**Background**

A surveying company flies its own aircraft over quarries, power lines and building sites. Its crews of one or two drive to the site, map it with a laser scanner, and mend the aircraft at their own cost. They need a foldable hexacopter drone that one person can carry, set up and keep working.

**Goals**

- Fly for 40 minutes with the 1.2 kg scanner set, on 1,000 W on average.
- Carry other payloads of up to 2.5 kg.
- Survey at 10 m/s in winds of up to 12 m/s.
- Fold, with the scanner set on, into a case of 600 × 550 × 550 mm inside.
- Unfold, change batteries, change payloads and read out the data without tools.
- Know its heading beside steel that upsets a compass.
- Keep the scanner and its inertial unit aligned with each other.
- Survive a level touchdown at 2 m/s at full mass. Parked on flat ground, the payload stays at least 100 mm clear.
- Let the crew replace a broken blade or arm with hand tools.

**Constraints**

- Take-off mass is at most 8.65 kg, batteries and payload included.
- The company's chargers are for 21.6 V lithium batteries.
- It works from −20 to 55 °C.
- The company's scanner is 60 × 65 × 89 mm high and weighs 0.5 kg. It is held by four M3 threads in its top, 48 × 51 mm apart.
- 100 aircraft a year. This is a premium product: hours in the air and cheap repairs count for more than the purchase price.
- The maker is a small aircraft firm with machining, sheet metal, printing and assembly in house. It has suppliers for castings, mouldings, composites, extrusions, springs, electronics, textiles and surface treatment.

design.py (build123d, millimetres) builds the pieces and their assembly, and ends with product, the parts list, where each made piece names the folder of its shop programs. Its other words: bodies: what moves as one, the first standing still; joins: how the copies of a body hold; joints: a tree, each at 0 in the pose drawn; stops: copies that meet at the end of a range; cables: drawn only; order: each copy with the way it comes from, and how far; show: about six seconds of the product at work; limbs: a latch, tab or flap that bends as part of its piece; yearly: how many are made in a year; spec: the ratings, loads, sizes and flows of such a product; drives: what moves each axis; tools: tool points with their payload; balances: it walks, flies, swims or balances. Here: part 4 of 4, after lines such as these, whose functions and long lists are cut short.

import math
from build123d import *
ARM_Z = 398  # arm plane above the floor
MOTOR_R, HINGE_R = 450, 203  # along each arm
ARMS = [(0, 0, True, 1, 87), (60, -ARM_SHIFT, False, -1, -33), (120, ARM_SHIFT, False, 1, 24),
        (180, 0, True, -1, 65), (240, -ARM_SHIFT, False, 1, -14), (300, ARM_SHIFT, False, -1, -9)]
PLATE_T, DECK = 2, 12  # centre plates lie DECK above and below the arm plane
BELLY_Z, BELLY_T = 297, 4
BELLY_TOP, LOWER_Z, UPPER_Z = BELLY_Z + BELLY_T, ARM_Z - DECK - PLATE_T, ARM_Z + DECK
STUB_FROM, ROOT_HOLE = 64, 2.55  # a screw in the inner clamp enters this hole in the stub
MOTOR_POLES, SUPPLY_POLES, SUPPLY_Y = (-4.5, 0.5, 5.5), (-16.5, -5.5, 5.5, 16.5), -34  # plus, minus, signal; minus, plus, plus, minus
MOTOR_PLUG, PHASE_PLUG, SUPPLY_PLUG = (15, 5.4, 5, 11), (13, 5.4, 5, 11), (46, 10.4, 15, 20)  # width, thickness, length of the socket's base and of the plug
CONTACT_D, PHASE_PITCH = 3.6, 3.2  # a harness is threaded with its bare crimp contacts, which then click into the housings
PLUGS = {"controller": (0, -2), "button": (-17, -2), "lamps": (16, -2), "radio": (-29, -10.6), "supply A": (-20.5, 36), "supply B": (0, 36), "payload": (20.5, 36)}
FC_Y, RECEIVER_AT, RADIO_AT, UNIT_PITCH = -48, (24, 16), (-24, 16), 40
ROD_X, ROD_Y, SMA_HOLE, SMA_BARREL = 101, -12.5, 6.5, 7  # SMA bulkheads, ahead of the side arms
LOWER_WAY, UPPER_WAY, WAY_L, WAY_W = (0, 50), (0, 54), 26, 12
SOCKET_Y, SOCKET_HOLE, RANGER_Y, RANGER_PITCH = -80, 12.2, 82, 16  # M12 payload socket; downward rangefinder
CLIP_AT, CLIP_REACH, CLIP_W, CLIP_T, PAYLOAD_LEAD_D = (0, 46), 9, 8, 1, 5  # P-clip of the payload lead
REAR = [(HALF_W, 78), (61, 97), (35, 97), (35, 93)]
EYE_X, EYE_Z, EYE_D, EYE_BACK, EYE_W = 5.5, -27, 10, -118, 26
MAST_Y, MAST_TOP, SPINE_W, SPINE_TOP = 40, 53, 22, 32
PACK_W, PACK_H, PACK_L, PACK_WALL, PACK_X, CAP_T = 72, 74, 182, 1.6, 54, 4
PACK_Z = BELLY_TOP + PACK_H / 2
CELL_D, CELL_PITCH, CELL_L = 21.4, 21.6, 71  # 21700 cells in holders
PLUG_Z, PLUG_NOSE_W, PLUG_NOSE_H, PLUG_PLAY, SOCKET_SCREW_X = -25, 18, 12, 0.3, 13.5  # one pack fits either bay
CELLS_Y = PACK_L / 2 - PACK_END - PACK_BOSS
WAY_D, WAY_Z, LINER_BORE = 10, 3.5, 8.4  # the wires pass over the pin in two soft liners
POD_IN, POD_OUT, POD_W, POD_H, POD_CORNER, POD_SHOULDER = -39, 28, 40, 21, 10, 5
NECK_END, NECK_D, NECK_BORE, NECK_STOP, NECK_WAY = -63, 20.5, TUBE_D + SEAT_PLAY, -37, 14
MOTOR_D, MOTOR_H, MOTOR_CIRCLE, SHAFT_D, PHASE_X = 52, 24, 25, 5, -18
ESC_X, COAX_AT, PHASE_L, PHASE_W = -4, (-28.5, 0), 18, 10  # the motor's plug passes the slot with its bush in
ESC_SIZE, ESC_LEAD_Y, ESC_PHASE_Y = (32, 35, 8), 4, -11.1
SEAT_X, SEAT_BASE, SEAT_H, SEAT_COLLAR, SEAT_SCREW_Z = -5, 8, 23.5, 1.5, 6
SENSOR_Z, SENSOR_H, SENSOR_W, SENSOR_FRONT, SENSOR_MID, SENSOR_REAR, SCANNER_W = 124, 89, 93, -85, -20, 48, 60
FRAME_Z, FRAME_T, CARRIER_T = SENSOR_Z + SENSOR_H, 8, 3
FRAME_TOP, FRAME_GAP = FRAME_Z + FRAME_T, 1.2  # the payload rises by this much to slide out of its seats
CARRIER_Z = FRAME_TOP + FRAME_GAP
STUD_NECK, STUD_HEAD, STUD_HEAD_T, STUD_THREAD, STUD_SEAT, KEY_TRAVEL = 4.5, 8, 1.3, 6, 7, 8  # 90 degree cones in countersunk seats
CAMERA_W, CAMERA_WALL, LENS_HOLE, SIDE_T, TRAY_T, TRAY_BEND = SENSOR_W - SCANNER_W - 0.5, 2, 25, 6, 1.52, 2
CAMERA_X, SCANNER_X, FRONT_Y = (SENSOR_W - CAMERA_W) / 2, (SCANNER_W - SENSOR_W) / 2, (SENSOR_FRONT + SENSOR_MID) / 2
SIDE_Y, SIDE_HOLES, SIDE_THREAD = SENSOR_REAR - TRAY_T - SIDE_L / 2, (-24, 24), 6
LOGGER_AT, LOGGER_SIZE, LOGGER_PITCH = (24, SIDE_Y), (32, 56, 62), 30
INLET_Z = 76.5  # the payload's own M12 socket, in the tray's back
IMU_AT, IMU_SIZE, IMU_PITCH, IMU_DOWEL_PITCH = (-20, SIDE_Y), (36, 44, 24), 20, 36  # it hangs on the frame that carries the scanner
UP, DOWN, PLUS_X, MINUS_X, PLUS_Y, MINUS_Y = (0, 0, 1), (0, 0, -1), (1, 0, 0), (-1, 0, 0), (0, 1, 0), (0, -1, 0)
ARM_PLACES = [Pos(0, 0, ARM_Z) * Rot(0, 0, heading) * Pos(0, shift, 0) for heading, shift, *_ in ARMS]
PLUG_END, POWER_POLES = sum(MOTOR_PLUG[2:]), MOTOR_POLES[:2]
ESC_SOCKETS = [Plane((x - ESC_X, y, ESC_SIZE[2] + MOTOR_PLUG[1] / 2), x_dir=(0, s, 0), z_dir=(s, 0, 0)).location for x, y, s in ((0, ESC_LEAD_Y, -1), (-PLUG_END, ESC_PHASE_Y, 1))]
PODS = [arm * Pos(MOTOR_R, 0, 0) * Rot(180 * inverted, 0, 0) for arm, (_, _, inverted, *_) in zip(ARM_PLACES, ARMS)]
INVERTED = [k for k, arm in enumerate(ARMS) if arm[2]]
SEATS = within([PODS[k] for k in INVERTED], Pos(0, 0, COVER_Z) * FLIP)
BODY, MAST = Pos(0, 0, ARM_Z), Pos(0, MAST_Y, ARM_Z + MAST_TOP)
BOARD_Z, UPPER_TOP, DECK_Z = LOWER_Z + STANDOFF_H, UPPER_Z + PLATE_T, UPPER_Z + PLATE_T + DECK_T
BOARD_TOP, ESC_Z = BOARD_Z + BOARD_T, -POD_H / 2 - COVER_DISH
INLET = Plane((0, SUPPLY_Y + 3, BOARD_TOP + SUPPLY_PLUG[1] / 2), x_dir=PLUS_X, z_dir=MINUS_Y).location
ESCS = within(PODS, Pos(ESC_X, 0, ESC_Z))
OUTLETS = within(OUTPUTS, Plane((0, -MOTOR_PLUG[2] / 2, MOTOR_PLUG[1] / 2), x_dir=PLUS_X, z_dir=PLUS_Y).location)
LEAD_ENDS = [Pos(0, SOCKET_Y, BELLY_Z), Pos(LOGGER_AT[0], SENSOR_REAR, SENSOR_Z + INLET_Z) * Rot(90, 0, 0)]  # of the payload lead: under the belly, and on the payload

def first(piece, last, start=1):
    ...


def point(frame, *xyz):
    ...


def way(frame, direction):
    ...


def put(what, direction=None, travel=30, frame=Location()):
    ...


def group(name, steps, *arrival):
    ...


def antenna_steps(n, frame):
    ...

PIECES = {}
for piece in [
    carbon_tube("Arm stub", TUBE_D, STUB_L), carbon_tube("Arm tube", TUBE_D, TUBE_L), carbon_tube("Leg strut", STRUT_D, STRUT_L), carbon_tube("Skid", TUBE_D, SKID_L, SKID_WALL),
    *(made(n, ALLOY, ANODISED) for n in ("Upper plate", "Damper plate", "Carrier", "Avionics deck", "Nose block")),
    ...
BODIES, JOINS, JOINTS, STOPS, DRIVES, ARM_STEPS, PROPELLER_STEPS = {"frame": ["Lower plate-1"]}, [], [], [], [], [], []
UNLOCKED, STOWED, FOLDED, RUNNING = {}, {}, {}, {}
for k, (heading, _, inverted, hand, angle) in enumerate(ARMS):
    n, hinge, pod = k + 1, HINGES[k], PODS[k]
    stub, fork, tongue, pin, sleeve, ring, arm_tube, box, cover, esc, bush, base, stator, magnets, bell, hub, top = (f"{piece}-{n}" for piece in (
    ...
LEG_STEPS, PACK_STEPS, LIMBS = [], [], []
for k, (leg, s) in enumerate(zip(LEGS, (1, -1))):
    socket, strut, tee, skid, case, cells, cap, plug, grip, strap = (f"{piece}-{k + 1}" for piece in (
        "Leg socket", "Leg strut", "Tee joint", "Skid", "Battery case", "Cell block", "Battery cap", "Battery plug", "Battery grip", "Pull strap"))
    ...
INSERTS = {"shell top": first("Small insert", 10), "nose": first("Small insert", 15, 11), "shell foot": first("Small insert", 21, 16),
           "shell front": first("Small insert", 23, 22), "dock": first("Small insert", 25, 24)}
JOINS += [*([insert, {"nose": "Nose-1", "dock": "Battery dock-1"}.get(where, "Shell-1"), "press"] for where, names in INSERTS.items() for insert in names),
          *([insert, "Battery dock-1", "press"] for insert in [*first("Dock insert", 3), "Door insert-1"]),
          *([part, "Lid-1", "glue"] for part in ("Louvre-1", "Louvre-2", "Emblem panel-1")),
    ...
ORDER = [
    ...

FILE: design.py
    *group("belly", [
        put("Belly plate-1"), *LEG_STEPS, put([*first("Hanger", 4), "Downward sensor-1", "Payload socket-1"], DOWN),
        put([*first("Belly screw", 12), *first("Ranger screw", 2), "Payload socket nut-1", "Cable bush-2"], UP),
        *group("dock", [put("Battery dock-1"), put(first("Dock insert", 3), DOWN), put("Door insert-1", PLUS_Y), put([*INSERTS["dock"], *first("Battery socket", 2)], MINUS_Y),
                        put(first("Socket screw", 4), MINUS_Y)], UP),
        put(first("Dock screw", 3), DOWN)], DOWN, 100),
    put(first("Post screw", 16, 9), DOWN),
    *group("nose", [put("Nose-1"), put(INSERTS["nose"], UP), put("Forward sensor-1", PLUS_Y),
                    put(["Right lamp lens-1", "Left lamp lens-1"], PLUS_Y), put(first("Lamp", 2), PLUS_Y)], MINUS_Y, 60),
    put(first("Nose screw", 6), MINUS_Y, 15),
    *group("lid", [put("Lid-1"), put(["Louvre-1", "Louvre-2", "Emblem panel-1"], UP), *antenna_steps(2, MAST)], UP), put(first("Lid screw", 15), UP),
    *PROPELLER_STEPS,
    put("Payload plug-1", DOWN, 12), put("Lead clip-1", DOWN), put("Clip screw-1", DOWN),  # the payload lead stays on the aircraft
    put(first("Damper bush", 4), DOWN),
    *group("mount", [put("Damper plate-1"), put(first("Payload post", 4), DOWN), put(first("Mount screw", 4), UP)], DOWN),
    put(first("Damper bush", 8, 5), DOWN), put(first("Damper washer", 4), DOWN), put(first("Mount screw", 8, 5), DOWN),
    *group("carrier", [put("Carrier-1"), put("Release bracket-1", UP), put(first("Carrier screw", 6, 5), DOWN)], DOWN), put(first("Carrier screw", 4), DOWN),
    {"group": "payload", "steps": [
        put("Payload frame-1"), put([*first("Payload stud", 4), "Frame pad-1"], UP), put(first("Sensor dowel", 4), DOWN), put("Inertial unit-1", DOWN),
        *group("camera", [put("Camera housing-1"), put("Cable bush-1", PLUS_Y), put("Camera-1", MINUS_X, 40), put(first("Camera screw", 2), PLUS_X)], DOWN), put("Scanner-1", DOWN),
        *group("logger", [put("Logger tray-1"), put("Payload socket-2", PLUS_Y), put("Payload socket nut-2", MINUS_Y), put("Logger-1", MINUS_Y, 70),
                          put("Logger side-1", MINUS_X), put("Port side-1", PLUS_X), put(first("Tray screw", 6), DOWN), put("Port cover-1", PLUS_X)], PLUS_Y, 80),
        put(first("Frame screw", 12), UP)]},
    {"put": ["@payload"], "path": [[0, 0, FRAME_GAP - 0.15], [0, -KEY_TRAVEL, 0], [0, 0, -20], [0, -200, 0]]}, put("Wave washer-1", DOWN), put("Release knob-1", DOWN), put("Payload plug-2", PLUS_Y, 12),
    *PACK_STEPS,
    *group("door", [put("Battery door-1"), put("Wave washer-2", PLUS_Y), put("Door screw-1", PLUS_Y), put("Retaining washer-1", MINUS_Y)], PLUS_Y),
]

# Supply rails
#   21.6 V: two packs in parallel, fused at 80 A each -> dock sockets -> 12 AWG leads -> supply plug -> shunts on the power board (46 A in hover, 156 A for 10 s)
#   21.6 V, switched: four MOSFETs, on while the arming button or the controller's hold pulls their gates -> a 30 A fuse and a plug for each arm -> 16 AWG pairs through stub, hinge and tube
#           -> plug -> six 40 A speed controllers (26 A peak) -> plug -> three 16 AWG phase wires -> motors
#   21.6 V 1 A: a fuse of its own -> radio
#   5 V 1.5 A, twice: two converters, each on its own fuse and plug -> the controller's two supply inputs. It feeds the heading receiver and both rangefinders (0.9 A in all)
#   12 V 3 A: a third converter on its own fuse -> a three-pole plug, whose socket the four-pole 5 V plugs don't enter -> payload socket (logger, scanner, camera; 1.9 A),
#           and through a 0.5 A fuse the nose lamps. Nothing that flies hangs on it
# Signals: the controller's six outputs come down its harness and leave the board in the arms' plugs, each with its own return. The motors have no brakes or encoders.
#   The arming button isolates the drives on the ground: one pole cuts their supply, the other tells the controller, which reads it only when landed. From take-off to
#   landing the controller raises HOLD, a second path to the gates, so no one open contact stops the motors. Turning rotors are stopped from afar: the radio's stop
#   command ends the outputs and drops HOLD. The three satellite antennas go to the heading receiver and the two rods to the radio by coaxial cable; the two in the
#   arms have a 3.5 mm MMCX plug at the receiver, which passes the hinge. The logger feeds scanner, camera and inertial unit, and hands time and trigger on to them.
#   Scans and pictures go to its card, and leave by that card or by USB, behind the port cover.
#   Payload lead, with a plug at each end: 1 to 4 supply and return; 5 to 8 the receiver's time pulse, position, shutter event and return; 9 to 12 the controller's trigger, serial pair and return.
def cable(d, colour, *stations):
    """Stations are (body, frame, point, direction); a point and direction alone lie on the frame."""
    full = [s if len(s) == 4 else ("frame", Location(), *s) for s in stations]
    return {"d": d, "finish": f"{colour} rubber", "through": [[body, point(frame, *xyz), way(frame, heading)] for body, frame, xyz, heading in full]}


def pair(d, *stations):
    """The supply and return cores of a harness, side by side."""
    return [cable(d, colour, *[((x + s * (d / 2 + 0.05), y, z), heading) for (x, y, z), heading in stations]) for s, colour in ((1, "red"), (-1, "black"))]


def coil(body, frame, radius, pitch, turns):
    """Slack, laid as a helix along the frame's x from above its axis."""
    return [(body, frame, (pitch * a / math.tau, radius * math.sin(a), radius * math.cos(a)), tuple(Vector(pitch / math.tau, radius * math.cos(a), -radius * math.sin(a)).normalized()))
            for a in (math.tau * i / 4 for i in range(4 * turns + 1))]


def along_arm(k, y, z):
    """A core's way from the stub's mouth, over the hinge pin, to the pod's neck. The coil in the outer tube holds 39 mm: folding draws 19, and all of it lets the pod's cover be opened.
    On its way to an inverted pod the bundle takes half a twist"""
    arm, body, twist = ARM_PLACES[k], f"arm {k + 1}", 180 * ARMS[k][2]
    start, half, end = ((Rot(turn, 0, 0) * Pos(0, y, z)).position for turn in (0, twist / 2, twist))
    run = [("frame", STUB_FROM + 8, start - Vector(0, 0, WAY_Z + 2)), ("frame", (STUB_FROM + HINGE_R) / 2, half), ("frame", HINGE_R - 24, end), ("frame", HINGE_R - 3, end), (body, HINGE_R + 3, end), (body, HINGE_R + 14, end)]
    return [*((on, arm, (x, core.Y, WAY_Z + core.Z), PLUS_X) for on, x, core in run), *coil(body, arm * Pos(end) * Pos(HINGE_R + 42, 0, 0), 4.5, 36, 4),
            (body, PODS[k], (NECK_STOP + 2, y + 1.5, z - 1), PLUS_X)]


def to_payload(x):
    """Down the ways of the centre plates, and forward between the posts to the payload socket."""
    return [((x, LOWER_WAY[1] + 1, LOWER_Z + 6), DOWN), ((x, LOWER_WAY[1] + 1, PACK_Z + 10), DOWN), ((x, 35, PACK_Z - 6), MINUS_Y), ((x, -62, PACK_Z - 6), MINUS_Y), ((0.7 * x, SOCKET_Y, BELLY_Z + 9), DOWN)]


def phase_lead(body, pod, lane):
    """From the motor's base once round the pod to its plug: 70 mm, so that the cover can lie beside the pod."""
    y, bend, over, plug = 4.2 * lane, 9, 2, ESC_Z + ESC_SIZE[2] + PHASE_PLUG[1] / 2
    r, middle, slant = bend + PHASE_PITCH * (lane + 1), ESC_PHASE_Y + bend + PHASE_PITCH, bend / math.sqrt(2)
    way_round = [((PHASE_X, y, POD_H / 2 + 6), DOWN), ((PHASE_X, y, over + bend), DOWN), ((PHASE_X + slant, y + slant, over), (1, 1, 0)),
                 ((0, middle + r, over), PLUS_X), ((r, middle, (over + plug) / 2), (0, -1, -0.2)), ((0, middle - r, plug), MINUS_X)]
    return cable(3, "black", *[(body, pod, *station) for station in way_round])


CABLES = []
for k, (outlet, pod, esc) in enumerate(zip(OUTLETS, PODS, ESCS)):
    body = f"arm {k + 1}"
    for pole, d, colour, (y, z) in zip(MOTOR_POLES, (3, 3, 1.4), ("red", "black", "white"), ((1.55, 0), (-1.55, 0), (0, 2.3))):
        CABLES += [cable(d, colour, ("frame", outlet, (pole, 0, PLUG_END), UP), *along_arm(k, y, z), (body, esc * ESC_SOCKETS[0], (pole, 0, PLUG_END), DOWN))]
    CABLES += [phase_lead(body, pod, lane) for lane in (-1, 0, 1)]
for seat, k, s in zip(SEATS, INVERTED, (1, -1)):
    body, pod, (x, y), deck = f"arm {k + 1}", PODS[k], RECEIVER_AT, DECK_Z + 4
    socket = ((x - 3, y - 25, deck), MINUS_Y) if s > 0 else ((x - 16, -6, deck), MINUS_X)
    drop = (x - 3, -17) if s > 0 else (3, -14)
    start = [socket, ((*drop, UPPER_TOP), DOWN), ((drop[0] + 10 * s, -12, ARM_Z + 6), (s, 0.2, 0)), ((s * 50, -8, ARM_Z + 2), (s, 0.1, -0.5))]
    CABLES += [cable(1.2, "black", *start, *along_arm(k, 0, -2.3), (body, pod, (COAX_AT[0], 0, -POD_H / 2 - 1), DOWN),
                     (body, seat, (-21, 0, 4), PLUS_X), (body, seat, (SEAT_X, 0, SEAT_H - 6), UP))]
INLET_END = point(INLET, 0, 0, sum(SUPPLY_PLUG[2:]))
for s in (1, -1):
    for pole, colour, aside, rise in zip(SUPPLY_POLES[2:], ("red", "black"), (-6.5, -1.5), (22, 28)):
        x, z = s * (PACK_X + aside), PACK_Z + PLUG_Z
        CABLES += [cable(4, colour, ((x, -99, z + 8), UP), ((s * (30 + pole / 2), -99, z + rise + 8), (-s, 0, 0.6)), ((s * pole, -99, LOWER_Z - 14), UP), ((s * pole, -99, LOWER_Z - 1), UP),
                         ((s * pole, -85, INLET_END[2]), PLUS_Y), ((s * pole, *INLET_END[1:]), PLUS_Y)),
                   cable(4, colour, ((x, CELLS_Y - 2 * CELL_L - 8, z), MINUS_Y), ((x, 12 - PACK_L / 2, z), MINUS_Y))]
PLUG_TOP, FC_BACK, UNITS_FRONT, UNITS_BACK = BOARD_TOP + 6, FC_Y + 22, RECEIVER_AT[1] - 25, RECEIVER_AT[1] + 25
LOGGER_SIDE = LOGGER_AT[0] - LOGGER_SIZE[0] / 2
CABLES += [
    cable(3, "grey", ((*PLUGS["controller"], PLUG_TOP), UP), ((-2, -15, UPPER_Z), (0, -0.6, 1)), ((-2, FC_BACK, DECK_Z + 6), MINUS_Y)),
    *(core for x, name in ((-8, "supply A"), (8, "supply B")) for core in pair(
        1.6, ((*PLUGS[name], PLUG_TOP), UP), ((PLUGS[name][0], 26, UPPER_Z - 3), MINUS_Y), ((x, -6, UPPER_Z - 3), MINUS_Y), ((x, -17, DECK_Z), (0, -0.6, 1)), ((x, FC_BACK, DECK_Z + 6), MINUS_Y))),
    *pair(1.2, ((*PLUGS["radio"], PLUG_TOP), UP), ((-17, -19, UPPER_TOP), UP), ((-17, UNITS_FRONT, DECK_Z + 4), PLUS_Y)),
    *pair(1.2, ((14, FC_BACK, DECK_Z + 5), PLUS_Y), ((14, UNITS_FRONT, DECK_Z + 5), PLUS_Y)),
    cable(1.8, "grey", ((-12.5, FC_BACK, DECK_Z + 5), PLUS_Y), ((-12.5, UNITS_FRONT, DECK_Z + 5), PLUS_Y)),
    cable(1.2, "black", ((RECEIVER_AT[0] - 16, 28, DECK_Z + 5), MINUS_X), *coil("frame", Plane((0, MAST_Y, DECK_Z + 11), x_dir=UP, z_dir=MINUS_X).location, 11, 4, 2),
          ((0, MAST_Y, ARM_Z + MAST_TOP - 6), UP)),  # its coil lets the lid be lifted aside
    *(cable(1.2, "black", ((s - 22, UNITS_FRONT, DECK_Z + 4), MINUS_Y), ((s - 22, -17 - s, UPPER_TOP), DOWN), ((12 * s - 22, -21, ARM_Z + 7), (s, 0, 0)), ((s * 62, -19, ARM_Z + 6), (s, 0, 0)),
            ((s * 94, -17.5, ARM_Z + 5), (s, 0.1, 0)), ((s * ROD_X, ROD_Y, LOWER_Z + PLATE_T + 2.4 + SMA_BARREL), DOWN)) for s in (1, -1)),
    *pair(1.2, ((0, FC_Y - 22, DECK_Z + 5), MINUS_Y), ((0, -90, UPPER_TOP + 1.5), (0, -1, -0.2)), ((0, -107, ARM_Z), DOWN), ((0, -108, ARM_Z + EYE_Z + 10.5), DOWN)),
    *pair(1.2, ((1.5, FC_BACK, DECK_Z + 6), PLUS_Y), ((0, 0, DECK_Z + 5), PLUS_Y), ((0, 46, DECK_Z + 5), PLUS_Y), ((0, 53, UPPER_Z), DOWN), ((0, 52, LOWER_Z), DOWN),
          ((0, 70, BELLY_TOP + 24), (0, 0.6, -1)), ((0, RANGER_Y, BELLY_TOP + 2), DOWN), ((0, RANGER_Y, BELLY_Z), DOWN)),
    cable(2, "grey", ((*PLUGS["button"], PLUG_TOP), UP), ((-14, 8, ARM_Z + 6), PLUS_Y), ((-12, 52, ARM_Z + 6), PLUS_Y), ((0, REAR[-1][1] - 14, ARM_Z), PLUS_Y)),
    *(cable(1.4, "grey", ((PLUGS["lamps"][0] + s, PLUGS["lamps"][1], PLUG_TOP), UP), ((15 + s, -10, ARM_Z + 9), MINUS_Y), ((s * 21, -42, ARM_Z + 7), MINUS_Y), ((s * 22, -68, ARM_Z + 7), MINUS_Y),
            ((s * 25, -92, ARM_Z - 2), (s * 0.2, -1, -0.2)), ((s * 40, -108.3, ARM_Z - 9), (s, -0.6, 0))) for s in (1, -1)),
    cable(3, "black", ((*PLUGS["payload"], PLUG_TOP), UP), ((12, 44, ARM_Z + 9), (-1, 1, 0)), *to_payload(4.5)),
    cable(1.8, "grey", ((RECEIVER_AT[0] - 12, UNITS_BACK, DECK_Z + 4), PLUS_Y), ((6, UPPER_WAY[1] + 1, UPPER_TOP), DOWN), *to_payload(-2.8)),
    cable(1.8, "grey", ((-5, FC_BACK, DECK_Z + 6), PLUS_Y), ((-5, 46, DECK_Z + 5), PLUS_Y), ((-5, UPPER_WAY[1] - 1, UPPER_Z), DOWN), *to_payload(-5)),
    cable(PAYLOAD_LEAD_D, "black", ("frame", LEAD_ENDS[0], (0, 0, -27), DOWN), ((0, SOCKET_Y + 17, BELLY_Z - 44), PLUS_Y), ((4, -5, BELLY_Z - 24), (0.1, 1, 0.55)),
          *(((CLIP_REACH, CLIP_AT[1] + s * CLIP_W / 2, BELLY_Z - CLIP_T - PAYLOAD_LEAD_D / 2), PLUS_Y) for s in (-1, 1)),
          ((20, 80, BELLY_Z - 20), (0.3, 0.7, -0.7)), ((LOGGER_AT[0], 99, SENSOR_Z + INLET_Z + 28), DOWN), ("frame", LEAD_ENDS[1], (0, 0, -27), UP)),
    cable(4, "black", ("frame", LEAD_ENDS[1], (0, 0, 9), UP), ((LOGGER_AT[0], SENSOR_REAR - 22, SENSOR_Z + TRAY_T + LOGGER_SIZE[2]), DOWN)),
    cable(2.5, "grey", ((LOGGER_SIDE, 4, SENSOR_Z + 50), MINUS_X), ((-14, SENSOR_MID, SENSOR_Z + 50), MINUS_Y)),
    cable(1.6, "grey", ((LOGGER_SIDE, SIDE_Y, SENSOR_Z + 50), MINUS_X), ((-10, SIDE_Y, FRAME_Z - IMU_SIZE[2]), UP)),
    cable(2.5, "grey", ((CAMERA_X, SIDE_Y - 28, SENSOR_Z + 44), MINUS_Y), ((CAMERA_X, FRONT_Y + 24, SENSOR_Z + 44), MINUS_Y)),
]

product = {
    "name": "Latrics folding hexacopter",
    "yearly": 100,
    "pieces": PIECES, "bodies": BODIES, "joins": JOINS, "joints": JOINTS, "stops": STOPS, "drives": DRIVES, "order": ORDER,
    "limbs": LIMBS, "cables": CABLES,
    "balances": True,
    # Beside both packs the take-off mass leaves room for the LiDAR; the full 2.5 kg flies on one pack
    "tools": [{"on": "Carrier-1", "at": [0, -18, CARRIER_Z], "payload_kg": 2.5}],
    "show": [{"light": True, "seconds": 0.3}, {"move": RUNNING, "seconds": 2.2, "steady": True},
             {"move": {**{name: value + RUNNING.get(name, 0) for name, value in STOWED.items()}, **UNLOCKED}, "seconds": 1.8}, {"move": FOLDED, "seconds": 1.8}],
    "spec": {"grams": 8650, "volts": 21.6, "watts": 1000, "run_hours": 0.67,
             "loads": [{"on": "Pod-2", "newtons": 30, "way": UP}, {"on": "Carrier-1", "newtons": 50, "way": DOWN},  # full thrust; the largest payload at 2 g
                       {"on": "Tee joint-1", "newtons": 600, "way": UP}]},  # each leg in a hard landing at 2 m/s
}
